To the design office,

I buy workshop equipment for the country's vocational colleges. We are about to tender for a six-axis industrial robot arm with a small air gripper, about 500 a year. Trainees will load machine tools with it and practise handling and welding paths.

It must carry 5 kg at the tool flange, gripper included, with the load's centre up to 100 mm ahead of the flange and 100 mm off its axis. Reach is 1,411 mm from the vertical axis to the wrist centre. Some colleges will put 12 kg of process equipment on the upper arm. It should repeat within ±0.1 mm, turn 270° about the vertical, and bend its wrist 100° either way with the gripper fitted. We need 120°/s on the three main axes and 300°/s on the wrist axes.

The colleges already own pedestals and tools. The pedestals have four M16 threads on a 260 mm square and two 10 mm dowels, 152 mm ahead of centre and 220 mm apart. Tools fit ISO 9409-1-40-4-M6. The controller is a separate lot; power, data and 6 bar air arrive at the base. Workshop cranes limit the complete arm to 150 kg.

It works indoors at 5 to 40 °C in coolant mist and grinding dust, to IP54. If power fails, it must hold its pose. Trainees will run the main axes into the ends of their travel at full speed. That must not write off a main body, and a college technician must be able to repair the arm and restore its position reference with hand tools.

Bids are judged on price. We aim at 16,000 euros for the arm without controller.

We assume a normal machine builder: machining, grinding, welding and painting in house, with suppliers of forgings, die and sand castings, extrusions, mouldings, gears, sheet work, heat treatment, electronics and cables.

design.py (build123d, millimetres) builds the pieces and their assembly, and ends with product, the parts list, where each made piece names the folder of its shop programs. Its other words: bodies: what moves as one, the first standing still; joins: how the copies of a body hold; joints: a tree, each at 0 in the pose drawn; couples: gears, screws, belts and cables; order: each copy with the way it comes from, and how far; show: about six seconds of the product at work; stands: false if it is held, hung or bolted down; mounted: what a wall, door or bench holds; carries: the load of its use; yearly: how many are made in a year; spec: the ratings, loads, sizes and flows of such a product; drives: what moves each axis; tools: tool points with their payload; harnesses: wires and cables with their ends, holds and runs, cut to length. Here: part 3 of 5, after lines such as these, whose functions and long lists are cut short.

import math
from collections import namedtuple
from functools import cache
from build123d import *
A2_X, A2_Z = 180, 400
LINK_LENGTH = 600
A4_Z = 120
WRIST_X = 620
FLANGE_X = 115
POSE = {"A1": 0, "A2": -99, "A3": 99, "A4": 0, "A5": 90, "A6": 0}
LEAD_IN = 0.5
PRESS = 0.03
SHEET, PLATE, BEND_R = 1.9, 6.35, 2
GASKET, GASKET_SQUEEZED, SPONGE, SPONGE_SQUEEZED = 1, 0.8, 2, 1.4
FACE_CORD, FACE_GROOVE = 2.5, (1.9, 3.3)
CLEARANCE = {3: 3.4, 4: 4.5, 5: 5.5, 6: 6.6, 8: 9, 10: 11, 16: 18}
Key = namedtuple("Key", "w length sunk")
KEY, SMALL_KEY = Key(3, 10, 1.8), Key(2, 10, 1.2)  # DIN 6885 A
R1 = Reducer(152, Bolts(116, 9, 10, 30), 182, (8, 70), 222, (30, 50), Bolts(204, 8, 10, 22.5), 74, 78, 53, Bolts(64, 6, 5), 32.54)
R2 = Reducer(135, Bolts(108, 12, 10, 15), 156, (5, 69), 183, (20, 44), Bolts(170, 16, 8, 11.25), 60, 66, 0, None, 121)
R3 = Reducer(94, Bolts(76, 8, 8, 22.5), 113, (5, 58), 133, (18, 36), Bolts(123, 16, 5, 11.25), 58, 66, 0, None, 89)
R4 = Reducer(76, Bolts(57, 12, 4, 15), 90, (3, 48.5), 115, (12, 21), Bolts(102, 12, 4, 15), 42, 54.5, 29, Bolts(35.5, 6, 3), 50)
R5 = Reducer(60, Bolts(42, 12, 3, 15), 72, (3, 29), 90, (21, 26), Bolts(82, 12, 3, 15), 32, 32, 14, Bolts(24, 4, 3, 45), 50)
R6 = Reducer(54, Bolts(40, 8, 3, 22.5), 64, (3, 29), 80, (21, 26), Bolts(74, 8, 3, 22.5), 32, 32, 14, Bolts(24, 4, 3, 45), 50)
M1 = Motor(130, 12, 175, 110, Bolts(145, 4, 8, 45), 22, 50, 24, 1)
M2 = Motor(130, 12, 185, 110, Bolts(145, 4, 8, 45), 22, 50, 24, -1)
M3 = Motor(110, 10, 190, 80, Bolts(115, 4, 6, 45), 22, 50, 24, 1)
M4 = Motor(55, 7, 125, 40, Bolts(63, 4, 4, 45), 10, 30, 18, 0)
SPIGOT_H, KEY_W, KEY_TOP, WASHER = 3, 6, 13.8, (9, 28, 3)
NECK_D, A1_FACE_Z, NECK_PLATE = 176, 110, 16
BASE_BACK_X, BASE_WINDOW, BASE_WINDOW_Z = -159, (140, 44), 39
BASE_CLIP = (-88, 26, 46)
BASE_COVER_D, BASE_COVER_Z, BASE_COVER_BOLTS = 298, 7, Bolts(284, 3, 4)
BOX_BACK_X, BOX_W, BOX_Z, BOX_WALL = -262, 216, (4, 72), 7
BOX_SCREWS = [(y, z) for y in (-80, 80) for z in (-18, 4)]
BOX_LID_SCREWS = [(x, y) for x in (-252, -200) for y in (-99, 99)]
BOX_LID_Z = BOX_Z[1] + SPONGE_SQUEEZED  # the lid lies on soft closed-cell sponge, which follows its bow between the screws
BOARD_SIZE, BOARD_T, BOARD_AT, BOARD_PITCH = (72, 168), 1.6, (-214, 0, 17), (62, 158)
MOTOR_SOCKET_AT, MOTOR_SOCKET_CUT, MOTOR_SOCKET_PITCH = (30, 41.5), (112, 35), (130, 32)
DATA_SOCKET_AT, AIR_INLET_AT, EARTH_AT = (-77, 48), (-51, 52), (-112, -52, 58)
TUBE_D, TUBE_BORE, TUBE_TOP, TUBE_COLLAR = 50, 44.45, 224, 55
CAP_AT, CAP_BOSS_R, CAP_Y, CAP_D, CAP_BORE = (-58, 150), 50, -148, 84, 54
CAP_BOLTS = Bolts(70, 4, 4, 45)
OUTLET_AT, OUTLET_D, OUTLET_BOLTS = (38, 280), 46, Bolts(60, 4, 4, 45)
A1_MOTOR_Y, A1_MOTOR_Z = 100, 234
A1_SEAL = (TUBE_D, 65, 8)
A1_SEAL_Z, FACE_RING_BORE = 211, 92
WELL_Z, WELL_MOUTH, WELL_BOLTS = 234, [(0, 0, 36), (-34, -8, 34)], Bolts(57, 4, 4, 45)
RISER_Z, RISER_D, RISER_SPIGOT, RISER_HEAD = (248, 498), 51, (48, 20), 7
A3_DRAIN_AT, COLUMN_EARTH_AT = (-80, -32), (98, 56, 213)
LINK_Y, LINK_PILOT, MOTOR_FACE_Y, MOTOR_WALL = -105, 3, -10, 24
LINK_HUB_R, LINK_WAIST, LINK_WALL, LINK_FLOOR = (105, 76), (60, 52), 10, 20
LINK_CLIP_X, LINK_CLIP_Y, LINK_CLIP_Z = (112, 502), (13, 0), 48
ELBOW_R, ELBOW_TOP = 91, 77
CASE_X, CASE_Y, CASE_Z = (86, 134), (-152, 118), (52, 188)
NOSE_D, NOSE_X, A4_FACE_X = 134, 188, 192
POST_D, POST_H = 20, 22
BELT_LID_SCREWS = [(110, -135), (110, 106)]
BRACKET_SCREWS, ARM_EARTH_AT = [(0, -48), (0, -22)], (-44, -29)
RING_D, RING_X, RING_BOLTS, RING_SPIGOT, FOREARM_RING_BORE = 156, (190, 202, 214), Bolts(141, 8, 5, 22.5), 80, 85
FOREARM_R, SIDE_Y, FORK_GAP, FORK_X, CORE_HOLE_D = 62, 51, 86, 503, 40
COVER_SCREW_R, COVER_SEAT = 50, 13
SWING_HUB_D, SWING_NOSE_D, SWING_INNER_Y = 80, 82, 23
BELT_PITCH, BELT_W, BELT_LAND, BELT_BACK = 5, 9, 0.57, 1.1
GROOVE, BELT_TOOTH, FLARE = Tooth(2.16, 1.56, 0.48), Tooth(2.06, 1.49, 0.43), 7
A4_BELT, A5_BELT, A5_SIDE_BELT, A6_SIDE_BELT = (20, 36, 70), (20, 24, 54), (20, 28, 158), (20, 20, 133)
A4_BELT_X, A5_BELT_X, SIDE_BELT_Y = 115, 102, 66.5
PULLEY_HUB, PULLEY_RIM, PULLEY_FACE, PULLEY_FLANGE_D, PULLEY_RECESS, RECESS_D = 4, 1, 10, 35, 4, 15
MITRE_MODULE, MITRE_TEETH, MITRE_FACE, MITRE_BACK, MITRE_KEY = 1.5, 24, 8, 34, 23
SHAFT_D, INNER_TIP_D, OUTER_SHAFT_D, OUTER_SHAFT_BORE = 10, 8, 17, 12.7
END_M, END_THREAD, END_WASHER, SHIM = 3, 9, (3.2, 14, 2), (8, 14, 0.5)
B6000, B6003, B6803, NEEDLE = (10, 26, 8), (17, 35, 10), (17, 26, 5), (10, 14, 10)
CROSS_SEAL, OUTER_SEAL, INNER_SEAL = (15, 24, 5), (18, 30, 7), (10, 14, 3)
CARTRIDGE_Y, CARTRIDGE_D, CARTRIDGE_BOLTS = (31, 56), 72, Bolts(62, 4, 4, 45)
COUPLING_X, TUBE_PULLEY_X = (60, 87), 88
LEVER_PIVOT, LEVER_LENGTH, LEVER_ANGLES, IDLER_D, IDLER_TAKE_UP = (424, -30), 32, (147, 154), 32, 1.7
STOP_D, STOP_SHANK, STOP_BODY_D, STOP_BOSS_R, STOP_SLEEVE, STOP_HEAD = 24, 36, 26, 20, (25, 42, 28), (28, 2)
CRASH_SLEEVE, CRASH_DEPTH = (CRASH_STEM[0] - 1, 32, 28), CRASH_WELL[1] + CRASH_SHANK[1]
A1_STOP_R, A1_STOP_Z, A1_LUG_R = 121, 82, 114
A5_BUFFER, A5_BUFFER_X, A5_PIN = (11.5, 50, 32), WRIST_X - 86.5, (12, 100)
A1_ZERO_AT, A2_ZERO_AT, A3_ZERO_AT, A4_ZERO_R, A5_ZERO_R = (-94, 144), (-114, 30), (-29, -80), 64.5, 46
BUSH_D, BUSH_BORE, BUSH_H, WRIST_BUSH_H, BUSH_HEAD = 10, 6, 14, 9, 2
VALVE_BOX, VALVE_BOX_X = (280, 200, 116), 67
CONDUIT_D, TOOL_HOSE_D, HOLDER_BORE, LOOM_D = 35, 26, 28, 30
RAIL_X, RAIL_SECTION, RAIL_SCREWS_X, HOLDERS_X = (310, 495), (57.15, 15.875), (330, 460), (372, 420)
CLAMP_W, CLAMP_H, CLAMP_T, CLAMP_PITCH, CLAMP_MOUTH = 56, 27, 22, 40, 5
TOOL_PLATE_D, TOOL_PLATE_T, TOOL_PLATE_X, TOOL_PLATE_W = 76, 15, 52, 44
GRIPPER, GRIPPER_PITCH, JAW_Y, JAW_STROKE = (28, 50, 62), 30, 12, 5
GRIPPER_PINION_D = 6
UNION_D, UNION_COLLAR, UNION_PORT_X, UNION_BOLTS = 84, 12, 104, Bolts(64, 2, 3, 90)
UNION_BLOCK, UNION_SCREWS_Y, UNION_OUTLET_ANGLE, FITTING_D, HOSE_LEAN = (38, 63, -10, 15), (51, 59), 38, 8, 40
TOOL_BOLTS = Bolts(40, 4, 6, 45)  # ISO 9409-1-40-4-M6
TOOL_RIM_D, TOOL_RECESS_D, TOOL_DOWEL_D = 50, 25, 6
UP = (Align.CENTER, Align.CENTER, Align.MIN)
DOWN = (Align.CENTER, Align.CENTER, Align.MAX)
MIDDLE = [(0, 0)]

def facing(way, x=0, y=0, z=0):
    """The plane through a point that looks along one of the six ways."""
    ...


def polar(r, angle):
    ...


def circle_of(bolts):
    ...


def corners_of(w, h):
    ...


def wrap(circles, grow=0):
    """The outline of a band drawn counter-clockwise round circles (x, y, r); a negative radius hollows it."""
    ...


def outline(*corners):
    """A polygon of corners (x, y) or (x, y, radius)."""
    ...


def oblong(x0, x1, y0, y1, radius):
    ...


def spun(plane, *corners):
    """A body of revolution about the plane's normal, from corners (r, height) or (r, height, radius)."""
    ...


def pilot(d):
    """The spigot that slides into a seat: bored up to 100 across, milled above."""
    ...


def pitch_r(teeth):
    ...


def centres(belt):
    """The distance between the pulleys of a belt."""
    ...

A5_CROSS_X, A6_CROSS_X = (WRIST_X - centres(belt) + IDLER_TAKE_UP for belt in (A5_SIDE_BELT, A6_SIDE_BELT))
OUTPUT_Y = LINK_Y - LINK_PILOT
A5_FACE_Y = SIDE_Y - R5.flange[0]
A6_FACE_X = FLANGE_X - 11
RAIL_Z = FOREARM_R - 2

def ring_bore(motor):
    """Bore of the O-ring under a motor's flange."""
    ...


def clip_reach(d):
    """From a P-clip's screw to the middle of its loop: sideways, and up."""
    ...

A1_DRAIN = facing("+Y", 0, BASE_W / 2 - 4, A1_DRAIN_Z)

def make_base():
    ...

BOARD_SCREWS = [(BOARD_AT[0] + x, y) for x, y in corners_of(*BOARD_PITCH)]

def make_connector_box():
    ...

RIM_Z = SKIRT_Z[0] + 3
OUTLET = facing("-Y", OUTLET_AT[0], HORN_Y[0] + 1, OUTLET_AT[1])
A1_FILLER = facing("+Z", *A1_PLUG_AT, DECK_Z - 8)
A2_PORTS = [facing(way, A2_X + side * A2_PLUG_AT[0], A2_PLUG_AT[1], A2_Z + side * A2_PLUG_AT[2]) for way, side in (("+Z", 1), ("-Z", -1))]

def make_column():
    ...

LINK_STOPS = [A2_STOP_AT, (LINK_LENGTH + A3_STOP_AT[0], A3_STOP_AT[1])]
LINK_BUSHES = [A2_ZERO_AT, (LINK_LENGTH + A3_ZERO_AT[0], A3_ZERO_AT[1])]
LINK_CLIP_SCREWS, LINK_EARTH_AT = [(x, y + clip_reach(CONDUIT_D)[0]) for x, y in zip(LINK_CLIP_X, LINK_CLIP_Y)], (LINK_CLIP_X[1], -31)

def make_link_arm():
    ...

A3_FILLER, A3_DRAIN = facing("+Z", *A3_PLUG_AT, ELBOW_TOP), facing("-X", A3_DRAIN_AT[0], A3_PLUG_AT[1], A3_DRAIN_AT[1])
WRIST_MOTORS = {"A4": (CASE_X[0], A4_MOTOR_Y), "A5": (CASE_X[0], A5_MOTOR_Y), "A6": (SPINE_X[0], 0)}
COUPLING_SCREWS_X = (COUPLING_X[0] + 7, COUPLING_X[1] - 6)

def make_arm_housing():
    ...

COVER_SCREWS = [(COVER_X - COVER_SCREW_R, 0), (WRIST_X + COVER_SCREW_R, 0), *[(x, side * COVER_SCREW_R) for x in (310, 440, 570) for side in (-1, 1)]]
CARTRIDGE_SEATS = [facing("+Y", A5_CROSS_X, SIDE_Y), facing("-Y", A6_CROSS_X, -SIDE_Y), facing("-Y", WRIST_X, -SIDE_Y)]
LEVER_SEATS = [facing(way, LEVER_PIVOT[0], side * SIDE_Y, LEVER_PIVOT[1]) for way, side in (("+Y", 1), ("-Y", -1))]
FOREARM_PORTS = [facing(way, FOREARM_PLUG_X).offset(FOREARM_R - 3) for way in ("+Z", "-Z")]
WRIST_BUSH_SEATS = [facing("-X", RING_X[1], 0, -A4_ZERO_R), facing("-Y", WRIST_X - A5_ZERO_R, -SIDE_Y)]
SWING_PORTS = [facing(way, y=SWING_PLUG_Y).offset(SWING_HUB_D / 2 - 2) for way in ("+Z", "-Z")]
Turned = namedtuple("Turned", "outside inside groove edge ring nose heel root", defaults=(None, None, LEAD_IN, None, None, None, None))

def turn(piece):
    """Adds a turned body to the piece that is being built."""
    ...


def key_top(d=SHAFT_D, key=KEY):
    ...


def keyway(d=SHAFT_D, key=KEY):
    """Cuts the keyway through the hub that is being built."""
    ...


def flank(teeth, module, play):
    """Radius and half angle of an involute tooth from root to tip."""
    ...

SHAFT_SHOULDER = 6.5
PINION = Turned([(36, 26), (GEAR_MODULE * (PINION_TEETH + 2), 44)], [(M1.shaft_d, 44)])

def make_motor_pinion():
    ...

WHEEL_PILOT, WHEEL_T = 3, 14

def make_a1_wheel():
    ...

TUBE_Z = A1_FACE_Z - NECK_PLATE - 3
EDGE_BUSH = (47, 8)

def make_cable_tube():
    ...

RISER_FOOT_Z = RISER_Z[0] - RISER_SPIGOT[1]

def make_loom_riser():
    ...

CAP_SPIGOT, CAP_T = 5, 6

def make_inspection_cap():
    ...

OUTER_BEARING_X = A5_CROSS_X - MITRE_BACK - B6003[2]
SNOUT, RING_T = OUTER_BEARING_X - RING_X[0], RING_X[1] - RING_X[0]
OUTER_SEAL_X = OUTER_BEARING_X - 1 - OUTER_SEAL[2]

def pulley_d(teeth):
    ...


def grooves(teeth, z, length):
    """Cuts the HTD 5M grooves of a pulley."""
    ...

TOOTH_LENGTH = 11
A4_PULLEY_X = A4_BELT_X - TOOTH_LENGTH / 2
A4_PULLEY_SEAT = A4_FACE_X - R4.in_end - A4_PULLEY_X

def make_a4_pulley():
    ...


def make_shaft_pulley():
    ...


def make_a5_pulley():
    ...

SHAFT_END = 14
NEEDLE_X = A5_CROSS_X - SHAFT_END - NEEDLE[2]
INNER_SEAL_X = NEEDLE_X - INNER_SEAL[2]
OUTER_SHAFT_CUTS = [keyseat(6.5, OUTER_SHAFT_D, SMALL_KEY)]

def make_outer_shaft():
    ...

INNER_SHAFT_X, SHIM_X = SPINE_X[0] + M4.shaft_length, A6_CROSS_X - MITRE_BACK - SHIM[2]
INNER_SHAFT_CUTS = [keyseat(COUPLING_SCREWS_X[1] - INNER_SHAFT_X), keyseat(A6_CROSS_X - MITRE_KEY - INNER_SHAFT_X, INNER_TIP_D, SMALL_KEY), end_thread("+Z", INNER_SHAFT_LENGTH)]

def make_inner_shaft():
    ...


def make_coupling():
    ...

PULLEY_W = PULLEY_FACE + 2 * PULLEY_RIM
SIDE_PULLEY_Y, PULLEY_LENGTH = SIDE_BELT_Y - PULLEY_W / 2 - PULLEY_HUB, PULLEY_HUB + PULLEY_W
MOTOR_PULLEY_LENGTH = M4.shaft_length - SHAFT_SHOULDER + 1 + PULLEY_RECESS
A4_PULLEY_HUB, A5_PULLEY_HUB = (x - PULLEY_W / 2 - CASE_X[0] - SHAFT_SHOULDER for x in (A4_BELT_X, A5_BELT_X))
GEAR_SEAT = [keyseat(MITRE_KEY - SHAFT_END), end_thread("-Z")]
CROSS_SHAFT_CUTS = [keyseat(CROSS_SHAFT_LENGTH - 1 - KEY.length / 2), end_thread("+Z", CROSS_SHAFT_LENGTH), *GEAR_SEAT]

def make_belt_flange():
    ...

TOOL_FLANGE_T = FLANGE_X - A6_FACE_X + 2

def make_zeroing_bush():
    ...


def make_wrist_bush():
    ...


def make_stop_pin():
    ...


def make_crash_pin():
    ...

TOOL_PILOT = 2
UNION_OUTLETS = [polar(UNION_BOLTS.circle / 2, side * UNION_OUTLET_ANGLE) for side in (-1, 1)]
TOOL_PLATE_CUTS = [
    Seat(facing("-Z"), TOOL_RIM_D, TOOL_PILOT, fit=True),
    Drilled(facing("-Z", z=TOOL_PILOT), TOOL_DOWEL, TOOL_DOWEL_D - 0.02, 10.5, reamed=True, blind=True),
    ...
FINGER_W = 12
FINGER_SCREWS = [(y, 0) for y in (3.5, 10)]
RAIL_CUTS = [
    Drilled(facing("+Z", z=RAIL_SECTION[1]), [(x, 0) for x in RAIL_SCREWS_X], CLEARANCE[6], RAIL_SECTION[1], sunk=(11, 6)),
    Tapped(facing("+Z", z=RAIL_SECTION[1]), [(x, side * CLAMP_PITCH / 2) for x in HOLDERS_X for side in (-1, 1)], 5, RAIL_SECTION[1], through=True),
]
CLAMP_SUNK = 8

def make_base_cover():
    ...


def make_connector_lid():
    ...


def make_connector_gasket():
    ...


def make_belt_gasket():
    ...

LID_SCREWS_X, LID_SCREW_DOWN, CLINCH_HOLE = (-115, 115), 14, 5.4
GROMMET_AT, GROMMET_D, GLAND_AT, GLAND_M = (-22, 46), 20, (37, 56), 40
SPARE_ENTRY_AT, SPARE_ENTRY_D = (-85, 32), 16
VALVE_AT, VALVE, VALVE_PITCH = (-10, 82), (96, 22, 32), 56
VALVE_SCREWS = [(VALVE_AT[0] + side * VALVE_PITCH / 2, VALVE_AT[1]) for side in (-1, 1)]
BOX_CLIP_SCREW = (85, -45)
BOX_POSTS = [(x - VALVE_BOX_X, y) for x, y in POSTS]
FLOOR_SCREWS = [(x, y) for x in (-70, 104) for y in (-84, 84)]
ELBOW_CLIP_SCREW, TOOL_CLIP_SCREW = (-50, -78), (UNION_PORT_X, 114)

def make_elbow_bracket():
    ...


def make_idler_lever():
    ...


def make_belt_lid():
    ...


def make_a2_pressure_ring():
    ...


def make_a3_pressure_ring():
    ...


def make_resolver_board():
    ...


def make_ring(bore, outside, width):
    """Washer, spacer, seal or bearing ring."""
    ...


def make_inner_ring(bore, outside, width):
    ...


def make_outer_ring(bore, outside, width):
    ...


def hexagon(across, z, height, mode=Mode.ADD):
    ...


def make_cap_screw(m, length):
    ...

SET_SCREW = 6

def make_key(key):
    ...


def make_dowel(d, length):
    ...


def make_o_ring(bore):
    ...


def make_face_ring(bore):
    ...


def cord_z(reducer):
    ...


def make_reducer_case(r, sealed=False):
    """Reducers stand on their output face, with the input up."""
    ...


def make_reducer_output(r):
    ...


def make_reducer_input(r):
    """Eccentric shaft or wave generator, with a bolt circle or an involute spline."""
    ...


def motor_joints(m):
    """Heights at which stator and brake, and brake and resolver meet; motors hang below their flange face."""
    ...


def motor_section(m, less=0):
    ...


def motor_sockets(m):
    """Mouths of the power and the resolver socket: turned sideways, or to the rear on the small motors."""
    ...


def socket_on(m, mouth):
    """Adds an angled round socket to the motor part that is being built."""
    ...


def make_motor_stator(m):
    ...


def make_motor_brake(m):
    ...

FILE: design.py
def make_motor_resolver(m):
    _, resolver = motor_joints(m)
    with BuildPart() as cap:
        extrude(Plane.XY.offset(resolver) * motor_section(m), amount=-m.length - resolver)
        chamfer(cap.faces().sort_by(Axis.Z)[0].edges(), m.frame / 32)
        socket_on(m, motor_sockets(m)[1])
        with Locations((0, 0, resolver)):
            Hole(0.16 * m.frame + 0.5, 18)
    return cap.part


def make_motor_rotor(m):
    """Shaft with magnets, brake disc and resolver rotor; its end has a key and a thread."""
    (brake, resolver), shaft, journal = motor_joints(m), m.shaft_d / 2 - 0.01, m.shaft_d / 2 + 1.5
    drums = [(0.16, resolver - 15, resolver - 3), (0.32, brake - 7, brake - 2), (0.25, brake + 4, -m.flange - 6.2)]
    with BuildPart() as rotor:
        add(spun(Plane.XY, (0, resolver - 17.8), (journal, resolver - 17.8),
                 *[corner for part, low, high in drums for corner in ((journal, low), (part * m.frame, low), (part * m.frame, high), (journal, high))],
                 (journal, SHAFT_SHOULDER), (shaft, SHAFT_SHOULDER), (shaft, m.shaft_length - LEAD_IN), (shaft - LEAD_IN, m.shaft_length), (0, m.shaft_length)))
        if m.shaft_d > SHAFT_D:
            with Locations((KEY_TOP - 0.3 - KEY_W / 2, 0, m.shaft_length - 4)):
                Box(KEY_W, KEY_W - 0.02, 36, align=DOWN)
            with Locations((0, 0, m.shaft_length)):
                Hole(4, 20)
        else:
            add(facing("+X", key_top() - KEY.w, 0, m.shaft_length - 12).location * Rot(0, 0, 90) * make_key(Key(KEY.w - 0.02, 20, KEY.sunk)))
            with Locations((0, 0, m.shaft_length)):
                Hole(END_M / 2, END_THREAD)
    return rotor.part


def make_small_pulley(hub, length, face):
    """Its one flange stands at the hub; the teeth are open at the other end."""
    steps = [(21, hub), (PULLEY_FLANGE_D, hub + PULLEY_RIM), (pulley_d(20), hub + PULLEY_RIM + face)] + [(21, length)] * (length > hub + PULLEY_W)
    with BuildPart() as pulley:
        turn(Turned(steps, [(SHAFT_D + 0.02, length - PULLEY_RECESS), (RECESS_D, steps[-1][1])], edge=0.3))
        grooves(20, hub + PULLEY_RIM, face)
        keyway()
    return pulley.part


def belt_wheels(belt, idler=None, run=1):
    """The driven pulley lies at the origin, the driving one along -X; an idler at (x, y) presses the first or the second run inward."""
    span = centres(belt) - (IDLER_TAKE_UP if idler else 0)
    wheels = [(0, 0, pitch_r(belt[1])), (-span, 0, pitch_r(belt[0]))]
    if idler:
        wheels.insert(run, (*idler, -IDLER_D / 2 - BELT_BACK))
    return wheels


def belt_tooth():
    """Points (along, inward) over one tooth: a root radius, a flank, the round, a flank and a root radius."""
    height, r, edge_r = BELT_TOOTH
    cos, sin = polar(1, FLARE)
    root = Vector((r + edge_r + (height - r - edge_r) * sin) / cos, edge_r)
    half = [Vector(0, height - r) + polar(r, FLARE), *[root + polar(edge_r, angle) for angle in (180 + FLARE, 230, 270)]]
    return [*[(-p.X, p.Y) for p in reversed(half)], (0, height), *[(p.X, p.Y) for p in half]]


def make_belt(belt, idler=None, run=1):
    wheels = belt_wheels(belt, idler, run)
    cords = wrap(wheels).wire()
    start, length = cords.param_at_point((wheels[0][2], 0, 0)), cords.length
    inward = math.copysign(90, (cords % start).Y)

    def on_cords(k, along, depth):
        part = (start + k / belt[2] + along / length) % 1
        return cords @ part + (cords % part).rotate(Axis.Z, inward) * (BELT_LAND + depth)

    teeth, edges = [[on_cords(k, *p) for p in belt_tooth()] for k in range(belt[2])], []
    for p, following in zip(teeth, teeth[1:] + teeth[:1]):
        edges += [Edge.make_three_point_arc(*p[:3]), Edge.make_line(*p[2:4]), Edge.make_three_point_arc(*p[3:6]),
                  Edge.make_line(*p[5:7]), Edge.make_three_point_arc(*p[6:]), Edge.make_line(p[-1], following[0])]
    with BuildPart() as loop:
        with BuildSketch():
            add(wrap(wheels, BELT_BACK))
            add(Face(Wire(edges)), mode=Mode.SUBTRACT)
        extrude(amount=BELT_W / 2, both=True)
    return loop.part


MITRE_CONE, MITRE_ROOT = MITRE_MODULE * MITRE_TEETH / math.sqrt(2), 1.7 * MITRE_MODULE
MITRE_FRONT = (1 - MITRE_FACE / MITRE_CONE) * (MITRE_CONE + MITRE_ROOT) / math.sqrt(2)


def make_mitre_gear(bore, hub_d, key=None):
    """The cone's apex lies at the origin, the hub above it. Without a key, the back of the hub is shrunk on. The zerol teeth are drawn straight"""
    cone = MITRE_CONE
    side, toe = flank(MITRE_TEETH * math.sqrt(2), MITRE_MODULE, 0.14), 1 - MITRE_FACE / cone

    def on_cone(height, scale=1):
        return scale * (cone + height) / math.sqrt(2), scale * (cone - height) / math.sqrt(2)

    wall = [polar(r, 180 / (MITRE_TEETH * math.sqrt(2)) - half) for r, half in side]
    wall = [(x - cone, y) for x, y in wall] + [(MITRE_MODULE + 0.5, wall[-1][1] + 0.3)]
    gap = wall + [(x, -y) for x, y in reversed(wall)]
    with BuildPart() as space:
        loft([Plane((on_cone(0, s)[0], 0, on_cone(0, s)[1]), (1, 0, -1), (1, 0, 1)) * outline(*[(s * x, s * y) for x, y in gap]) for s in (toe - 0.05, 1.05)], ruled=True)
    low, tip, boss = -MITRE_ROOT, MITRE_MODULE, bore / 2 + 2.3
    with BuildPart() as gear:
        add(spun(Plane.XY, (bore / 2 + 0.01, on_cone(low, toe)[1]), on_cone(low, toe), on_cone(tip, toe), on_cone(tip), on_cone(low), (hub_d / 2, on_cone(low)[1]),
                 (hub_d / 2, MITRE_BACK - 4), (boss, MITRE_BACK - 4), (boss, MITRE_BACK), (bore / 2 + 0.01, MITRE_BACK)))
        with PolarLocations(0, MITRE_TEETH, 90 / MITRE_TEETH):
            add(space.part, mode=Mode.SUBTRACT)
        if key:
            keyway(bore, key)
        else:
            with Locations((0, 0, A5_CROSS_X - INNER_SEAL_X)):
                add(make_ring(bore - PRESS, bore + 1, MITRE_BACK - A5_CROSS_X + INNER_SEAL_X))
    return gear.part


IDLER_Z = SIDE_BELT_Y - SIDE_Y - PLATE - 5.5


def make_idler_stud():
    with BuildPart() as stud:
        add(spun(Plane.XY, (0, -6), (3, -6), (3, IDLER_Z + 9.1), (5, IDLER_Z + 9.1), (5, IDLER_Z + 11), (0, IDLER_Z + 11)))
        hexagon(13, 0, IDLER_Z - 0.1)
        hexagon(3, IDLER_Z + 8, 3, Mode.SUBTRACT)
    return stud.part


def make_idler_roller():
    with BuildPart() as roller:
        turn(Turned([(IDLER_D, 11)], [(6.1, 9), (10.4, 11)], edge=0.3))
    return roller.part


PLUG_DEPTH = 6


def make_core_plug():
    with BuildPart() as plug:
        turn(Turned([(CORE_HOLE_D - 0.1, PLUG_DEPTH), (CORE_HOLE_D + 8, PLUG_DEPTH + 2)], [(CORE_HOLE_D - 6, PLUG_DEPTH), (0, PLUG_DEPTH + 2)], edge=0.3))
    return plug.part


def make_bush_cap():
    with BuildPart() as cap:
        Cylinder(BUSH_BORE / 2, 5, align=UP)
        Cylinder(BUSH_D / 2, 2, align=DOWN)
    return cap.part


def make_edge_bush():
    (d, length), bore = EDGE_BUSH, TUBE_BORE / 2 - 0.2
    with BuildPart() as bush:
        add(spun(Plane.XY, (bore, length), (bore, -5, 4.5), (TUBE_COLLAR / 2, -5), (TUBE_COLLAR / 2, 0), (d / 2, 0), (d / 2, length)))
    return bush.part


COPPER_RING, EARTH_WASHER, LUG_T = (10.2, 14, 1), (6.4, 11, 0.7), 0.8


def make_screw_plug():
    with BuildPart() as plug:
        Cylinder(5, 8, align=DOWN)
        Cylinder(7, 3, align=UP)
        hexagon(5, -2, 5, Mode.SUBTRACT)
    return plug.part


CLIP_TAB, CLIP_W = 2, 15


def make_p_clip(d):
    """The screw stands at the origin, the bundle runs along Y."""
    x, z = clip_reach(d)
    with BuildPart() as clip:
        with BuildSketch(Plane.XZ):
            add(outline((-7, 0), (x - 2, 0), (x - 2, CLIP_TAB), (-7, CLIP_TAB)))
            with Locations((x, z)):
                Circle(z - 0.05)
                Circle(d / 2, mode=Mode.SUBTRACT)
        extrude(amount=CLIP_W / 2, both=True)
        Hole(3.2)
    return clip.part


OUTLET_FLANGE, OUTLET_H, WELL_GLAND_H = 4, 24, 18


def make_flange_gland(bolts, bore, height):
    with BuildPart() as gland:
        turn(Turned([(bolts.circle + 11, OUTLET_FLANGE), (44, 10), (48, height)], [(40, 10), (bore, height)], edge=1))
        with Locations(circle_of(bolts)):
            Hole(CLEARANCE[4] / 2)
    return gland.part


def make_hose_gland():
    with BuildPart() as gland:
        Cylinder(GLAND_M / 2, 10, align=DOWN)
        hexagon(46, 0, 5)
        Cylinder(21, 14, align=UP)
        Hole(HOLDER_BORE / 2 + 1)
        fillet(gland.edges().filter_by(GeomType.CIRCLE).group_by(SortBy.RADIUS)[0], 4)
    return gland.part


def make_nut(m, across, height):
    with BuildPart() as nut:
        hexagon(across, 0, height)
        Hole(m / 2)
    return nut.part


def make_clinch_nut():
    with BuildPart() as nut:
        add(spun(Plane.XY, (2, -0.9), (CLINCH_HOLE / 2, -0.9), (CLINCH_HOLE / 2, 0), (3.95, 0), (3.95, 2), (2, 2)))
    return nut.part


GLIDE_PAD = (200, 75, 4)  # takes the rub of the loop in the valve box


def make_glide_pad():
    with BuildPart() as pad:
        Box(*GLIDE_PAD, align=UP)
    return pad.part


def make_grommet(hole, bore):
    r = hole / 2
    with BuildPart() as grommet:
        add(spun(Plane.XY, (bore / 2, -SHEET - 3), (r + 2.5, -SHEET - 3, 1.5), (r + 2.5, -SHEET), (r, -SHEET), (r, 0), (r + 2.5, 0), (r + 2.5, 3, 1.5), (bore / 2, 3)))
    return grommet.part


SOCKET_FLANGE, SOCKET_BACK = 4, 10


def make_motor_socket():
    (w, h), (cut_w, cut_h) = MOTOR_SOCKET_PITCH, MOTOR_SOCKET_CUT
    with BuildPart() as socket:
        extrude(oblong(-w / 2 - 5, w / 2 + 5, -h / 2 - 5.5, h / 2 + 5.5, 4), amount=SOCKET_FLANGE)
        extrude(oblong(5 - w / 2, w / 2 - 5, -21, 21, 5), amount=26)
        extrude(oblong(1 - cut_w / 2, cut_w / 2 - 1, 1 - cut_h / 2, cut_h / 2 - 1, 4), amount=-SOCKET_BACK)
        with Locations((0, 0, 26)):
            Box(cut_w, cut_h, 14, align=DOWN, mode=Mode.SUBTRACT)
        with Locations((0, 0, 12)), GridLocations(7, 6.5, 10, 4):
            Cylinder(0.8, 9, align=UP)
        with Locations(corners_of(w, h)):
            Hole(CLEARANCE[4] / 2)
    return socket.part


def make_bulkhead(m, across, d, height):
    """A round socket or a hose fitting that screws through a wall."""
    with BuildPart() as fitting:
        Cylinder(m / 2, SOCKET_BACK, align=DOWN)
        hexagon(across, 0, 5)
        Cylinder(d / 2, height, align=UP)
        with Locations((0, 0, height)):
            Hole(d / 2 - 2.5, 12)
    return fitting.part


VALVE_PORTS = {"air": facing("-Y", 4, -VALVE[1] / 2 - 12, 24), "coil": facing("-Y", -38, -VALVE[1] / 2 - 12, 24),
               "open": facing("+X", VALVE[0] / 2 + 12, -5.5, 26), "shut": facing("+X", VALVE[0] / 2 + 12, 5.5, 26)}


def make_valve():
    with BuildPart() as valve:
        Box(*VALVE, align=UP)
        with Locations(list(VALVE_PORTS.values())):
            Cylinder(5, 12, align=DOWN)
        with GridLocations(VALVE_PITCH, 0, 2, 1):
            Hole(CLEARANCE[4] / 2)
    return valve.part


UNION_X, UNION_END = A6_FACE_X - R6.flange[0], FLANGE_X - TOOL_PILOT
UNION_INLETS = [facing("+X", UNION_BLOCK[1] + 7, y, UNION_PORT_X) for y in (1, 10)]
UNION_PORTS = [facing("+Z", x, y, TOOL_PLATE_T + 4) for x, y in UNION_OUTLETS]
UNION_SET_SCREWS = [facing(way, z=UNION_X + 8).offset(pilot(R6.body_d) / 2 + SET_SCREW) for way in ("+Y", "-X")]
UNION_THREADS = [facing("-Y", x, UNION_BLOCK[2], UNION_PORT_X) for x in UNION_SCREWS_Y]
ROTOR_H, ROTOR_FLOOR = 15, 4.5


def make_union_stator():
    """Its collar is clamped on the A6 reducer's case; Z is measured from the wrist centre."""
    bore, collar, rim, step, floor = R6.body_d / 2 + 0.02, TOOL_PLATE_D / 2, UNION_D / 2, UNION_X + UNION_COLLAR, UNION_END - ROTOR_H - 0.1
    with BuildPart() as stator:
        extrude(Plane.XY.offset(UNION_PORT_X) * oblong(*UNION_BLOCK, 1), amount=7, both=True)
        add(spun(Plane.XY, (bore, UNION_X), (bore + 2, UNION_X), (bore + 2, UNION_X + 4), (collar, UNION_X + 4), (collar, step), (rim, step, 2),
                 (rim, UNION_END - 2), (collar, UNION_END - 2), (collar, floor), (bore, floor)))
        with Locations(UNION_INLETS):
            Cylinder(FITTING_D / 2, 7, align=DOWN)
        with Locations(UNION_SET_SCREWS + UNION_THREADS):
            Cylinder(2, 16, mode=Mode.SUBTRACT)
    return stator.part


def make_union_rotor():
    """It lies on the back of the tool plate, and its two outlets pass through it."""
    rim, bore, hole = TOOL_PLATE_D / 2 - 0.05, R6.body_d / 2 + 0.5, TOOL_RIM_D / 2 + 0.5
    with BuildPart() as rotor:
        add(spun(Plane.XY, (hole, 0), (hole, -ROTOR_FLOOR), (bore, -ROTOR_FLOOR), (bore, -ROTOR_H), (rim, -ROTOR_H), (rim, 0)))
        with Locations(UNION_PORTS):
            Cylinder(FITTING_D / 2, UNION_PORTS[0].origin.Z, align=DOWN)
        with Locations(circle_of(UNION_BOLTS)):
            Hole(UNION_BOLTS.m / 2, ROTOR_FLOOR + 1)
    return rotor.part


JAW, JAW_HEAD, JAW_RACK = (FINGER_W, 8, 15), (18, 12, 5), (5, 22, 4)
GRIPPER_PORTS = [facing("-X", -GRIPPER[0] / 2 - 7, side * 19, 40) for side in (-1, 1)]
RACK_X, RACK_Z = GRIPPER_PINION_D / 2 + 0.05, GRIPPER[2] - 8


def make_gripper_body():
    """Z points toward the jaws, which slide along Y in T-slots."""
    with BuildPart() as gripper:
        Box(*GRIPPER, align=UP)
        chamfer(gripper.edges().filter_by(Axis.Z), 2)
        with Locations(GRIPPER_PORTS):
            Cylinder(FITTING_D / 2, 7, align=DOWN)
        with Locations([facing("+X", 0, side * GRIPPER_PITCH / 2, TOOL_PLATE_T / 2) for side in (-1, 1)]):
            Hole(CLEARANCE[5] / 2)
        with Locations([(0, side * (JAW_Y - JAW_STROKE / 2), RACK_Z - 0.05) for side in (-1, 1)]):
            Box(JAW_HEAD[0] + 0.1, JAW_HEAD[1] + JAW_STROKE, JAW_HEAD[2] + 0.1, align=UP, mode=Mode.SUBTRACT)
            Box(JAW[0] + 0.1, JAW_HEAD[1] + JAW_STROKE, 10, align=UP, mode=Mode.SUBTRACT)
        with Locations((0, 0, RACK_Z + 0.05)):
            Box(2 * (RACK_X + JAW_RACK[0]) + 0.1, 2 * JAW_Y + JAW_HEAD[1], JAW_RACK[2] + 0.1, align=DOWN, mode=Mode.SUBTRACT)
            Cylinder(1.53, 12.1, align=DOWN, mode=Mode.SUBTRACT)
    return gripper.part


def make_gripper_pinion():
    with BuildPart() as pinion:
        Cylinder(GRIPPER_PINION_D / 2, JAW_RACK[2], align=DOWN)
        Cylinder(1.5, 12, align=DOWN)
    return pinion.part


JAW_THREADS = [facing("+Y", 0, JAW[1] / 2, 1 + y) for y, _ in FINGER_SCREWS]


def make_gripper_jaw():
    with BuildPart() as jaw:
        with Locations((0, 0, -8)):
            Box(*JAW_HEAD, align=UP)
            Box(JAW[0], JAW[1], JAW[2] + 7, align=UP)
        with Locations((RACK_X + JAW_RACK[0] / 2, (JAW_HEAD[1] - JAW_RACK[1]) / 2, -8)):
            Box(*JAW_RACK, align=DOWN)
        with Locations(JAW_THREADS):
            Hole(1.5)
    return jaw.part


def at(frame, way, x=0, y=0, z=0):
    return frame * facing(way, x, y, z).location


BASE = Rot(0, 0, -90)
COLUMN = BASE * Rot(0, 0, POSE["A1"])
SHOULDER = COLUMN * Pos(A2_X, 0, A2_Z)
LINK = at(SHOULDER * Rot(0, POSE["A2"], 0), "-Y", y=LINK_Y)
ARM = SHOULDER * Rot(0, POSE["A2"], 0) * Pos(LINK_LENGTH, 0, 0) * Rot(0, POSE["A3"], 0)
FOREARM = ARM * Pos(0, 0, A4_Z) * Rot(POSE["A4"], 0, 0)
SWING = FOREARM * Pos(WRIST_X, 0, 0) * Rot(0, POSE["A5"], 0)
FLANGE = at(SWING * Rot(POSE["A6"] + 90, 0, 0), "+X", FLANGE_X)
TOOL = FLANGE * Pos(0, 0, -TOOL_PILOT)
FLIP = Rot(180, 0, 0)

REDUCER = {1: COLUMN * Pos(0, 0, A1_FACE_Z), 2: at(SHOULDER, "+Y", y=OUTPUT_Y), 3: at(ARM, "+Y", y=OUTPUT_Y),
           4: at(ARM, "-X", A4_FACE_X, 0, A4_Z), 5: at(FOREARM, "+Y", WRIST_X, A5_FACE_Y), 6: at(SWING, "-X", A6_FACE_X)}
OUTPUT = {1: BASE * Pos(0, 0, A1_FACE_Z), 2: at(LINK, "-Z", z=LINK_PILOT), 3: at(LINK, "-Z", LINK_LENGTH, 0, LINK_PILOT),
          4: at(FOREARM, "-X", A4_FACE_X), 5: at(SWING, "+Y", y=A5_FACE_Y), 6: at(FLANGE, "-Z", z=A6_FACE_X - FLANGE_X)}
MOTOR = {1: at(COLUMN, "-Z", 0, A1_MOTOR_Y, A1_MOTOR_Z) * Rot(0, 0, 90), 2: at(SHOULDER, "-Y", y=MOTOR_FACE_Y) * Rot(0, 0, 90), 3: at(ARM, "-Y", y=MOTOR_FACE_Y) * Rot(0, 0, 180),
         **{k: at(ARM, "+X", x, y, A4_Z) for k, (x, y) in enumerate(WRIST_MOTORS.values(), 4)}}
ROTOR = {**MOTOR, **{k: MOTOR[k] * Rot(0, 0, 90) for k in (1, 4, 5, 6)}}
INPUT = {**REDUCER, **{k: REDUCER[k] * Rot(0, 0, 90) for k in (1, 2)}}
IN_GROOVE = Pos(0, 0, FACE_GROOVE[0] / 2)
PINIONS = [ROTOR[k] * Pos(0, 0, SHAFT_SHOULDER) for k in (1, 2, 3)]
WHEEL_PLACE = INPUT[1] * Pos(0, 0, R1.in_end - WHEEL_PILOT)
SHAFTS = at(FOREARM, "+X") * Rot(0, 0, 90)
STUB = at(SWING, "+X")
CARTRIDGES = [FOREARM * seat.offset(-SIDE_Y).location for seat in CARTRIDGE_SEATS]
CROSS = [place * Rot(0, 0, spin) for place, spin in zip(CARTRIDGES, (30, 15, 0))]
GEARS = [*CROSS, STUB]
INNER_GEAR, HOLLOW_GEAR = (SHAFTS * Pos(0, 0, x) * FLIP for x in (A6_CROSS_X, A5_CROSS_X))
PULLEYS = [place * Pos(0, 0, SIDE_PULLEY_Y) for place in CROSS]
MOTOR_PULLEYS = {k: ROTOR[k] * Pos(0, 0, SHAFT_SHOULDER) for k in (4, 5)}
CROSS_BEARINGS = [place * Pos(0, 0, MITRE_BACK + k * B6000[2]) for place in (*CARTRIDGES, STUB) for k in (0, 1)]


def key_place(shaft, start, seat):
    return shaft * Pos(0, 0, start) * seat.plane.offset(-seat.key.sunk).location * Rot(0, 0, 90)


KEYS = [*[key_place(gear, SHAFT_END, GEAR_SEAT[0]) for gear in GEARS], *[key_place(shaft, SHAFT_END, CROSS_SHAFT_CUTS[0]) for shaft in CROSS],
        key_place(SHAFTS, INNER_SHAFT_X, INNER_SHAFT_CUTS[0])]
SMALL_KEYS = [key_place(SHAFTS, TUBE_PULLEY_X, OUTER_SHAFT_CUTS[0]), key_place(SHAFTS, INNER_SHAFT_X, INNER_SHAFT_CUTS[1])]
GEAR_FRONT = Pos(0, 0, MITRE_FRONT) * FLIP
HUB_ENDS = [*[gear * GEAR_FRONT for gear in GEARS], *[pulley * Pos(0, 0, PULLEY_LENGTH - PULLEY_RECESS) for pulley in PULLEYS],
            *[pulley * Pos(0, 0, MOTOR_PULLEY_LENGTH - PULLEY_RECESS) for pulley in MOTOR_PULLEYS.values()], INNER_GEAR * GEAR_FRONT]
LEVERS = [FOREARM * seat.location * Rot(0, 0, side * angle) for seat, side, angle in zip(LEVER_SEATS, (-1, 1), LEVER_ANGLES)]
IDLERS = [lever * Pos(LEVER_LENGTH, 0, PLATE) for lever in LEVERS]
SIDE_BELTS = [at(FOREARM, "+Y", WRIST_X, SIDE_BELT_Y), at(FOREARM, "-Y", WRIST_X, -SIDE_BELT_Y)]
A5_IDLER_AT, A6_IDLER_AT = (tuple((belt.inverse() * idler).position)[:2] for belt, idler in zip(SIDE_BELTS, IDLERS))
COVER_GASKETS = [at(FOREARM, "+Y", y=SIDE_Y), at(FOREARM, "-Y", y=-SIDE_Y)]
COVERS = [gasket * Pos(0, 0, GASKET_SQUEEZED) for gasket in COVER_GASKETS]
CAP_PLACE = at(COLUMN, "-Y", CAP_AT[0], CAP_Y, CAP_AT[1])
STOPS = [BASE * Pos(A1_STOP_R, 0, A1_STOP_Z), *[at(LINK, "-Z", x, y) for x, y in LINK_STOPS]]
BUFFER = at(FOREARM, "+Y", A5_BUFFER_X)
BUSHES = [COLUMN * Pos(*A1_ZERO_AT, RIM_Z - BUSH_HEAD), *[LINK * Pos(x, y) for x, y in LINK_BUSHES]]
WRIST_BUSHES = [FOREARM * seat.offset(BUSH_HEAD).location * FLIP for seat in WRIST_BUSH_SEATS]
# Each gear case has a filler and a drain. A1 to A3 and the swing housing run in fluid grease, the forearm's mitre gears in 0.6 l of oil
PLUGS = [frame * plane.location for frame, planes in (
    (BASE, [A1_DRAIN]), (COLUMN, [A1_FILLER, *A2_PORTS]), (ARM, [A3_FILLER, A3_DRAIN]), (FOREARM, FOREARM_PORTS), (SWING, SWING_PORTS)) for plane in planes]
BASE_COVER, WELL = at(BASE, "-Z", z=BASE_COVER_Z), COLUMN * Pos(0, 0, RISER_Z[1])
LOOM_CLIP = at(BASE, "-Z", *BASE_CLIP) * Rot(0, 0, 90)

CONDUIT_CLIPS = [*[LINK * Pos(x, y, LINK_CLIP_Z) * Rot(0, 0, -90) for x, y in LINK_CLIP_SCREWS], ARM * Pos(*ELBOW_CLIP_SCREW, ELBOW_TOP + PLATE) * Rot(0, 0, 180)]
MOTOR_SOCKET, DATA_SOCKET, AIR_INLET = (at(BASE, "-X", BOX_BACK_X, *spot) for spot in (MOTOR_SOCKET_AT, DATA_SOCKET_AT, AIR_INLET_AT))
EARTHS = {"base": at(BASE, "-Z", *EARTH_AT), "column": COLUMN * Pos(*COLUMN_EARTH_AT) * Rot(0, 0, 180),
          "link": LINK * Pos(*LINK_EARTH_AT, LINK_CLIP_Z), "arm": ARM * Pos(*ARM_EARTH_AT, ELBOW_TOP)}
BOX = ARM * Pos(VALVE_BOX_X, 0, CASE_Z[1] + POST_H + PLATE)
LID_SCREWS = [at(BOX, way, x, side * VALVE_BOX[1] / 2, VALVE_BOX[2] - LID_SCREW_DOWN) for way, side in (("+Y", 1), ("-Y", -1)) for x in LID_SCREWS_X]
VALVE_PLACE = BOX * Pos(*VALVE_AT, SHEET)
BOX_CLIP = BOX * Pos(*BOX_CLIP_SCREW, SHEET) * Rot(0, 0, -90)
PAD = at(BOX, "-Y", -25, VALVE_BOX[1] / 2 - SHEET, 50)
GROMMET, SPARE_ENTRY = (at(BOX, "-Y", x, -VALVE_BOX[1] / 2, z) for x, z in (GROMMET_AT, SPARE_ENTRY_AT))
GLAND = at(BOX, "+X", VALVE_BOX[0] / 2, *GLAND_AT)
HOLDERS = [at(FOREARM, "+X", x, 0, RAIL_Z + RAIL_SECTION[1] + CLAMP_H) for x in HOLDERS_X]
GRIPPER_PLACE = TOOL * Pos(TOOL_PLATE_X + GRIPPER[0] / 2, 0, 0)
GRIPPER_FACE = at(TOOL, "+X", TOOL_PLATE_X + GRIPPER[0], 0, TOOL_PLATE_T / 2)
GRIPPER_PINION = GRIPPER_PLACE * Pos(0, 0, RACK_Z)
TOOL_BRACKET = SWING * Pos(0, 0, UNION_BLOCK[2] - PLATE)
TOOL_CLIP = TOOL_BRACKET * Pos(*TOOL_CLIP_SCREW, PLATE) * Rot(0, 0, 270 - HOSE_LEAN)
JAWS = [GRIPPER_PLACE * Rot(0, 0, angle) * Pos(0, JAW_Y, GRIPPER[2]) for angle in (0, 180)]
FINGERS = [at(jaw, "+X", -FINGER_W / 2, JAW[1] / 2, 1) for jaw in JAWS]

# ======== Screws: thread, length, body and places. All are class 10.9 and, like the set screws, go in with medium threadlocker,
# which also seals the threads that lead into grease or oil; only the earth screws go in dry
Screws = namedtuple("Screws", "m length body places")


def on(frame, spots, z=0):
    return [frame * Pos(x, y, z) for x, y in spots]


def bolt_circle(bolts, length, body, frame, z):
    return Screws(bolts.m, length, body, on(frame, circle_of(bolts), z))


def case_screws(k, r, length, body):
    return bolt_circle(r.bolts, length, body, REDUCER[k] * FLIP, -r.flange[0])


def output_screws(k, r, length, body, grip):
    return bolt_circle(r.out_bolts._replace(start=-r.out_bolts.start), length, body, OUTPUT[k] * FLIP, grip)


SCREWS = {
    "A1 case screw": case_screws(1, R1, 40, "column"),
    "A2 case screw": case_screws(2, R2, 40, "column"),
    "A3 case screw": case_screws(3, R3, 30, "arm"),
    "A4 case screw": case_screws(4, R4, 16, "arm"),
    "A5 case screw": bolt_circle(R5.bolts, 12, "forearm", REDUCER[5], R5.flange[1]),
    "A6 case screw": case_screws(6, R6, 20, "swing"),
    "A1 output screw": output_screws(1, R1, 30, "base", NECK_PLATE),
    "A2 output screw": output_screws(2, R2, 40, "link", LINK_FLOOR - LINK_PILOT + PLATE),
    "A3 output screw": output_screws(3, R3, 35, "link", LINK_FLOOR - LINK_PILOT + PLATE),
    "A4 output screw": output_screws(4, R4, 20, "forearm", RING_T + 2),
    "A5 output screw": output_screws(5, R5, 12, "swing", A5_FACE_Y - SWING_INNER_Y),
    "A6 output screw": output_screws(6, R6, 12, "flange", TOOL_FLANGE_T - 6.5),
    **{f"A{k} motor screw": bolt_circle(m.bolts, length, body, MOTOR[k] * FLIP, m.flange) for k, m, length, body in (
        (1, M1, 25, "column"), (2, M2, 25, "column"), (3, M3, 20, "arm"), (4, M4, 14, "arm"), (5, M4, 14, "arm"), (6, M4, 14, "arm"))},
    **{f"A{k} pinion screw": Screws(8, 20, f"A{k} rotor", on(place, MIDDLE, PINION.outside[-1][1] + WASHER[2])) for k, place in enumerate(PINIONS, 1)},
    "Wheel screw": bolt_circle(R1.in_bolts, 20, "A1 input", WHEEL_PLACE, WHEEL_T),
    "A4 pulley screw": bolt_circle(R4.in_bolts, 30, "A4 input", INPUT[4], R4.in_end + A4_PULLEY_SEAT - 3.5),
    "A5 pulley screw": bolt_circle(R5.in_bolts, 12, "A5 input", INPUT[5], R5.in_end + 6.5),
    "Stub screw": bolt_circle(R6.in_bolts, 10, "A6 input", INPUT[6], R6.in_end + 5),
    "End screw": Screws(END_M, 10, None, [hub * Pos(0, 0, END_WASHER[2]) for hub in HUB_ENDS]),
    "Forearm screw": bolt_circle(RING_BOLTS, 20, "forearm", at(FOREARM, "+X"), RING_X[2] - 2),
    "Cartridge screw": Screws(4, 12, "forearm", [p for place in CARTRIDGES for p in on(place, circle_of(CARTRIDGE_BOLTS), CARTRIDGE_Y[1])]),
    "Lever screw": Screws(6, 14, "forearm", [lever * Pos(0, 0, PLATE) for lever in LEVERS]),
    "Cover screw": Screws(4, 20, "forearm", [p for cover in COVERS for p in on(cover, COVER_SCREWS, COVER_SEAT)]),
    "Cap screw": bolt_circle(CAP_BOLTS, 12, "column", CAP_PLACE, CAP_T),
    "Gland screw": bolt_circle(OUTLET_BOLTS, 12, "column", COLUMN * OUTLET.location, OUTLET_FLANGE),
    "Well gland screw": bolt_circle(WELL_BOLTS, 10, "column", WELL, OUTLET_FLANGE),
    "Connector box screw": Screws(5, 12, "base", on(at(BASE, "-X", BASE_BACK_X, 0, BASE_WINDOW_Z), BOX_SCREWS, 5)),
    "Connector lid screw": Screws(4, 10, "base", on(BASE, BOX_LID_SCREWS, BOX_LID_Z + SHEET)),
    "Board screw": Screws(3, 8, "base", on(BASE, BOARD_SCREWS, BOARD_AT[2] + BOARD_T)),
    "Socket screw": Screws(4, 10, "base", on(MOTOR_SOCKET, corners_of(*MOTOR_SOCKET_PITCH), SOCKET_FLANGE)),
    "Earth screw": Screws(6, 10, None, [earth * Pos(0, 0, EARTH_WASHER[2] + LUG_T) for earth in EARTHS.values()]),
    "Base clip screw": Screws(6, 10, "base", on(LOOM_CLIP, MIDDLE, CLIP_TAB)),
    "Base cover screw": bolt_circle(BASE_COVER_BOLTS, 8, "base", BASE_COVER, SHEET),
    "Link clip screw": Screws(6, 12, "link", [clip * Pos(0, 0, CLIP_TAB) for clip in CONDUIT_CLIPS[:2]]),
    "Elbow clip screw": Screws(6, 8, "arm", on(CONDUIT_CLIPS[2], MIDDLE, CLIP_TAB)),
    "Tool clip screw": Screws(6, 8, "swing", on(TOOL_CLIP, MIDDLE, CLIP_TAB)),
    "Tool bracket screw": Screws(4, 12, "swing", [STUB * seat.offset(PLATE).location for seat in UNION_THREADS]),
    "Union screw": bolt_circle(UNION_BOLTS, 16, "flange", TOOL, TOOL_PLATE_T - 3),
    "Bracket screw": Screws(5, 16, "arm", on(ARM, BRACKET_SCREWS, ELBOW_TOP + PLATE)),
    "Belt lid screw": Screws(4, 16, "arm", on(ARM, BELT_LID_SCREWS, CASE_Z[1] + SPONGE_SQUEEZED + PLATE)),
    "Post screw": Screws(6, 40, "arm", on(BOX, BOX_POSTS, SHEET)),
    "Floor screw": Screws(5, 8, "arm", on(BOX, FLOOR_SCREWS, SHEET)),
    "Box clip screw": Screws(6, 10, "arm", on(BOX_CLIP, MIDDLE, CLIP_TAB)),
    "Valve screw": Screws(4, 40, "arm", on(BOX, VALVE_SCREWS, SHEET + VALVE[2])),
    "Box lid screw": Screws(4, 6, "arm", LID_SCREWS),
    "Rail screw": Screws(6, 20, "forearm", on(FOREARM, RAIL_CUTS[0].spots, RAIL_Z + RAIL_SECTION[1] - 6)),
    "Holder screw": Screws(5, 55, "forearm", on(FOREARM, RAIL_CUTS[1].spots, RAIL_Z + RAIL_SECTION[1] + 2 * CLAMP_H - CLAMP_SUNK)),
    "Tool screw": bolt_circle(TOOL_BOLTS, 16, "flange", TOOL, TOOL_PLATE_T - 6),
    "Gripper screw": Screws(5, 35, "flange", on(GRIPPER_FACE, TOOL_PLATE_CUTS[-1].spots)),
    **{f"{side} finger screw": Screws(3, 10, f"{side.lower()} jaw", [jaw * seat.offset(5).location for seat in JAW_THREADS]) for side, jaw in zip(("Right", "Left"), JAWS)},
}
SET_SCREWS = [at(SHAFTS, "+X", top + SET_SCREW, 0, x) for top, x in ((key_top(OUTER_SHAFT_D, SMALL_KEY), TUBE_PULLEY_X + 4), *[(key_top(), x) for x in COUPLING_SCREWS_X])]
SET_SCREWS += [STUB * seat.location for seat in UNION_SET_SCREWS]


def placed(piece, places):
    return [place * piece for place in places]


def screws(name):
    m, length, _, places = SCREWS[name]
    return placed(make_cap_screw(m, length), places)


if __name__ == "__main__":
    assembly = Compound(children=[
        BASE * make_base(),  # Base-1
        BASE_COVER * make_base_cover(),  # Base cover-1
        BASE * make_connector_box(),  # Connector box-1
        BASE * Pos(0, 0, BOX_Z[1]) * make_connector_gasket(),  # Connector gasket-1
        BASE * Pos(0, 0, BOX_LID_Z) * make_connector_lid(),  # Connector lid-1
        BASE * Pos(*BOARD_AT) * make_resolver_board(),  # Resolver board-1
        MOTOR_SOCKET * make_motor_socket(),  # Motor socket-1
        DATA_SOCKET * make_bulkhead(20, 25, 23, 24),  # Data socket-1
        AIR_INLET * make_bulkhead(12, 14, 11, 16),  # Air inlet-1
        BASE * Pos(0, 0, TUBE_Z) * make_cable_tube(),  # Cable tube-1
        LOOM_CLIP * make_p_clip(LOOM_D),  # Loom clip-1
        BASE * Pos(0, 0, TUBE_Z) * make_edge_bush(),  # Edge bush-1
        *placed(make_ring(*EARTH_WASHER), EARTHS.values()),  # Earth lock washer
        COLUMN * make_column(),  # Column-1
        COLUMN * Pos(0, 0, A1_SEAL_Z) * make_ring(*A1_SEAL),  # Lip seal-1
        CAP_PLACE * Pos(0, 0, -CAP_SPIGOT) * make_inspection_cap(),  # Inspection cap-1
        COLUMN * OUTLET.location * make_flange_gland(OUTLET_BOLTS, CONDUIT_D, OUTLET_H),  # Conduit gland-1
        COLUMN * Pos(0, 0, RISER_FOOT_Z) * make_loom_riser(),  # Loom riser-1
        WELL * make_flange_gland(WELL_BOLTS, LOOM_D, WELL_GLAND_H),  # Well gland-1
        WHEEL_PLACE * make_a1_wheel(),  # A1 wheel-1
        *placed(make_motor_pinion(), PINIONS),  # Motor pinion
        *placed(make_ring(*WASHER), [place * Pos(0, 0, PINION.outside[-1][1]) for place in PINIONS]),  # Pinion washer
        LINK * make_link_arm(),  # Link arm-1
        LINK * Pos(0, 0, LINK_FLOOR) * make_a2_pressure_ring(),  # A2 pressure ring-1
        LINK * Pos(LINK_LENGTH, 0, LINK_FLOOR) * make_a3_pressure_ring(),  # A3 pressure ring-1
        *placed(make_p_clip(CONDUIT_D), CONDUIT_CLIPS),  # Conduit clip
        ARM * make_arm_housing(),  # Arm housing-1
        ARM * Pos(0, 0, CASE_Z[1]) * make_belt_gasket(),  # Belt gasket-1
        ARM * Pos(0, 0, CASE_Z[1] + SPONGE_SQUEEZED) * make_belt_lid(),  # Belt lid-1
        ARM * Pos(0, 0, ELBOW_TOP) * make_elbow_bracket(),  # Elbow bracket-1
        BUFFER * Pos(0, 0, -A5_BUFFER[2] / 2) * make_ring(*A5_BUFFER),  # Stop buffer-1
        BUFFER * Pos(0, 0, -A5_PIN[1] / 2) * make_dowel(*A5_PIN),  # Buffer pin-1
        *placed(make_zeroing_bush(), BUSHES),  # Zeroing bush
        *placed(make_wrist_bush(), WRIST_BUSHES),  # Wrist bush
        WRIST_BUSHES[1] * make_bush_cap(),  # Bush cap-1
        *placed(make_screw_plug(), [plug * Pos(0, 0, COPPER_RING[2]) for plug in PLUGS]),  # Grease plug
        *placed(make_ring(*COPPER_RING), PLUGS),  # Copper ring
        *placed(make_crash_pin(), [stop * Pos(0, 0, -CRASH_DEPTH) for stop in STOPS[:2]]),  # Crash pin
        *placed(make_ring(*CRASH_SLEEVE), STOPS[:2]),  # Crash sleeve
        STOPS[2] * Pos(0, 0, -STOP_SHANK) * make_stop_pin(),  # Stop pin-1
        STOPS[2] * make_ring(*STOP_SLEEVE),  # Stop sleeve-1
        OUTPUT[1] * FLIP * IN_GROOVE * make_face_ring(FACE_RING_BORE),  # Base O ring-1
        SHAFTS * Pos(0, 0, RING_X[1]) * IN_GROOVE * make_face_ring(FOREARM_RING_BORE),  # Forearm O ring-1
        *placed(make_face_ring(ring_bore(M1)), [MOTOR[k] * IN_GROOVE for k in (1, 2)]),  # Motor O ring
        MOTOR[3] * IN_GROOVE * make_face_ring(ring_bore(M3)),  # A3 motor O ring-1
        REDUCER[1] * make_reducer_case(R1, sealed=True),  # A1 reducer case-1
        OUTPUT[1] * make_reducer_output(R1),  # A1 reducer output-1
        INPUT[1] * make_reducer_input(R1),  # A1 reducer input-1
        REDUCER[1] * Pos(0, 0, cord_z(R1)) * make_o_ring(R1.body_d),  # A1 O ring-1
        MOTOR[1] * make_motor_stator(M1),  # A1 motor stator-1
        MOTOR[1] * make_motor_brake(M1),  # A1 motor brake-1
        MOTOR[1] * make_motor_resolver(M1),  # A1 motor resolver-1
        ROTOR[1] * make_motor_rotor(M1),  # A1 motor rotor-1
        REDUCER[2] * make_reducer_case(R2, sealed=True),  # A2 reducer case-1
        OUTPUT[2] * make_reducer_output(R2),  # A2 reducer output-1
        INPUT[2] * make_reducer_input(R2),  # A2 reducer input-1
        REDUCER[2] * Pos(0, 0, cord_z(R2)) * make_o_ring(R2.body_d),  # A2 O ring-1
        MOTOR[2] * make_motor_stator(M2),  # A2 motor stator-1
        MOTOR[2] * make_motor_brake(M2),  # A2 motor brake-1
        MOTOR[2] * make_motor_resolver(M2),  # A2 motor resolver-1
        ROTOR[2] * make_motor_rotor(M2),  # A2 motor rotor-1
        REDUCER[3] * make_reducer_case(R3, sealed=True),  # A3 reducer case-1
        OUTPUT[3] * make_reducer_output(R3),  # A3 reducer output-1
        INPUT[3] * make_reducer_input(R3),  # A3 reducer input-1
        REDUCER[3] * Pos(0, 0, cord_z(R3)) * make_o_ring(R3.body_d),  # A3 O ring-1
        MOTOR[3] * make_motor_stator(M3),  # A3 motor stator-1
        MOTOR[3] * make_motor_brake(M3),  # A3 motor brake-1
        MOTOR[3] * make_motor_resolver(M3),  # A3 motor resolver-1
        ROTOR[3] * make_motor_rotor(M3),  # A3 motor rotor-1
        REDUCER[4] * make_reducer_case(R4),  # A4 reducer case-1
        OUTPUT[4] * make_reducer_output(R4),  # A4 reducer output-1
        INPUT[4] * make_reducer_input(R4),  # A4 reducer input-1
        REDUCER[5] * make_reducer_case(R5),  # A5 reducer case-1
        OUTPUT[5] * make_reducer_output(R5),  # A5 reducer output-1
        INPUT[5] * make_reducer_input(R5),  # A5 reducer input-1
        REDUCER[6] * make_reducer_case(R6),  # A6 reducer case-1
        OUTPUT[6] * make_reducer_output(R6),  # A6 reducer output-1
        INPUT[6] * make_reducer_input(R6),  # A6 reducer input-1
        *placed(make_motor_stator(M4), [MOTOR[k] for k in (4, 5, 6)]),  # Wrist motor stator
        *placed(make_motor_brake(M4), [MOTOR[k] for k in (4, 5, 6)]),  # Wrist motor brake
        *placed(make_motor_resolver(M4), [MOTOR[k] for k in (4, 5, 6)]),  # Wrist motor resolver
        *placed(make_motor_rotor(M4), [ROTOR[k] for k in (4, 5, 6)]),  # Wrist motor rotor
        at(ARM, "+X", A4_PULLEY_X, 0, A4_Z) * make_a4_pulley(),  # A4 pulley-1
        SHAFTS * Pos(0, 0, TUBE_PULLEY_X) * make_shaft_pulley(),  # Shaft pulley-1
        INPUT[5] * Pos(0, 0, R5.in_end - 2) * make_a5_pulley(),  # A5 pulley-1
        *placed(make_small_pulley(PULLEY_HUB, PULLEY_LENGTH, PULLEY_FACE), PULLEYS),  # Small pulley
        *placed(make_belt_flange(), HUB_ENDS[4:7]),  # Belt flange
        MOTOR_PULLEYS[4] * make_small_pulley(A4_PULLEY_HUB, MOTOR_PULLEY_LENGTH, TOOTH_LENGTH),  # A4 motor pulley-1
        MOTOR_PULLEYS[5] * make_small_pulley(A5_PULLEY_HUB, MOTOR_PULLEY_LENGTH, TOOTH_LENGTH),  # A5 motor pulley-1
        at(ARM, "+X", A4_BELT_X, 0, A4_Z) * make_belt(A4_BELT),  # A4 belt-1
        at(ARM, "+X", A5_BELT_X, 0, A4_Z) * Rot(0, 0, 180) * make_belt(A5_BELT),  # A5 belt-1
        SIDE_BELTS[0] * make_belt(A5_SIDE_BELT, A5_IDLER_AT),  # A5 side belt-1
        SIDE_BELTS[1] * make_belt(A6_SIDE_BELT, A6_IDLER_AT, run=2),  # A6 side belt-1
        *placed(make_idler_lever(), LEVERS),  # Idler lever
        *placed(make_idler_stud(), IDLERS),  # Idler stud
        *placed(make_idler_roller(), [place * Pos(0, 0, IDLER_Z) for place in IDLERS]),  # Idler roller
        SHAFTS * Pos(0, 0, COUPLING_X[0]) * make_coupling(),  # Coupling-1
        SHAFTS * Pos(0, 0, TUBE_PULLEY_X) * make_outer_shaft(),  # Outer shaft-1
        SHAFTS * Pos(0, 0, INNER_SHAFT_X) * make_inner_shaft(),  # Inner shaft-1
        SHAFTS * Pos(0, 0, NEEDLE_X) * make_ring(*NEEDLE),  # Needle bearing-1
        SHAFTS * Pos(0, 0, INNER_SEAL_X) * make_ring(*INNER_SEAL),  # Inner shaft seal-1
        SHAFTS * Pos(0, 0, OUTER_SEAL_X) * make_ring(*OUTER_SEAL),  # Outer shaft seal-1
        SHAFTS * Pos(0, 0, A4_PULLEY_X) * make_inner_ring(*B6803),  # Rear bearing inner-1
        SHAFTS * Pos(0, 0, A4_PULLEY_X) * make_outer_ring(*B6803),  # Rear bearing outer-1
        SHAFTS * Pos(0, 0, OUTER_BEARING_X) * make_inner_ring(*B6003),  # Front bearing inner-1
        SHAFTS * Pos(0, 0, OUTER_BEARING_X) * make_outer_ring(*B6003),  # Front bearing outer-1
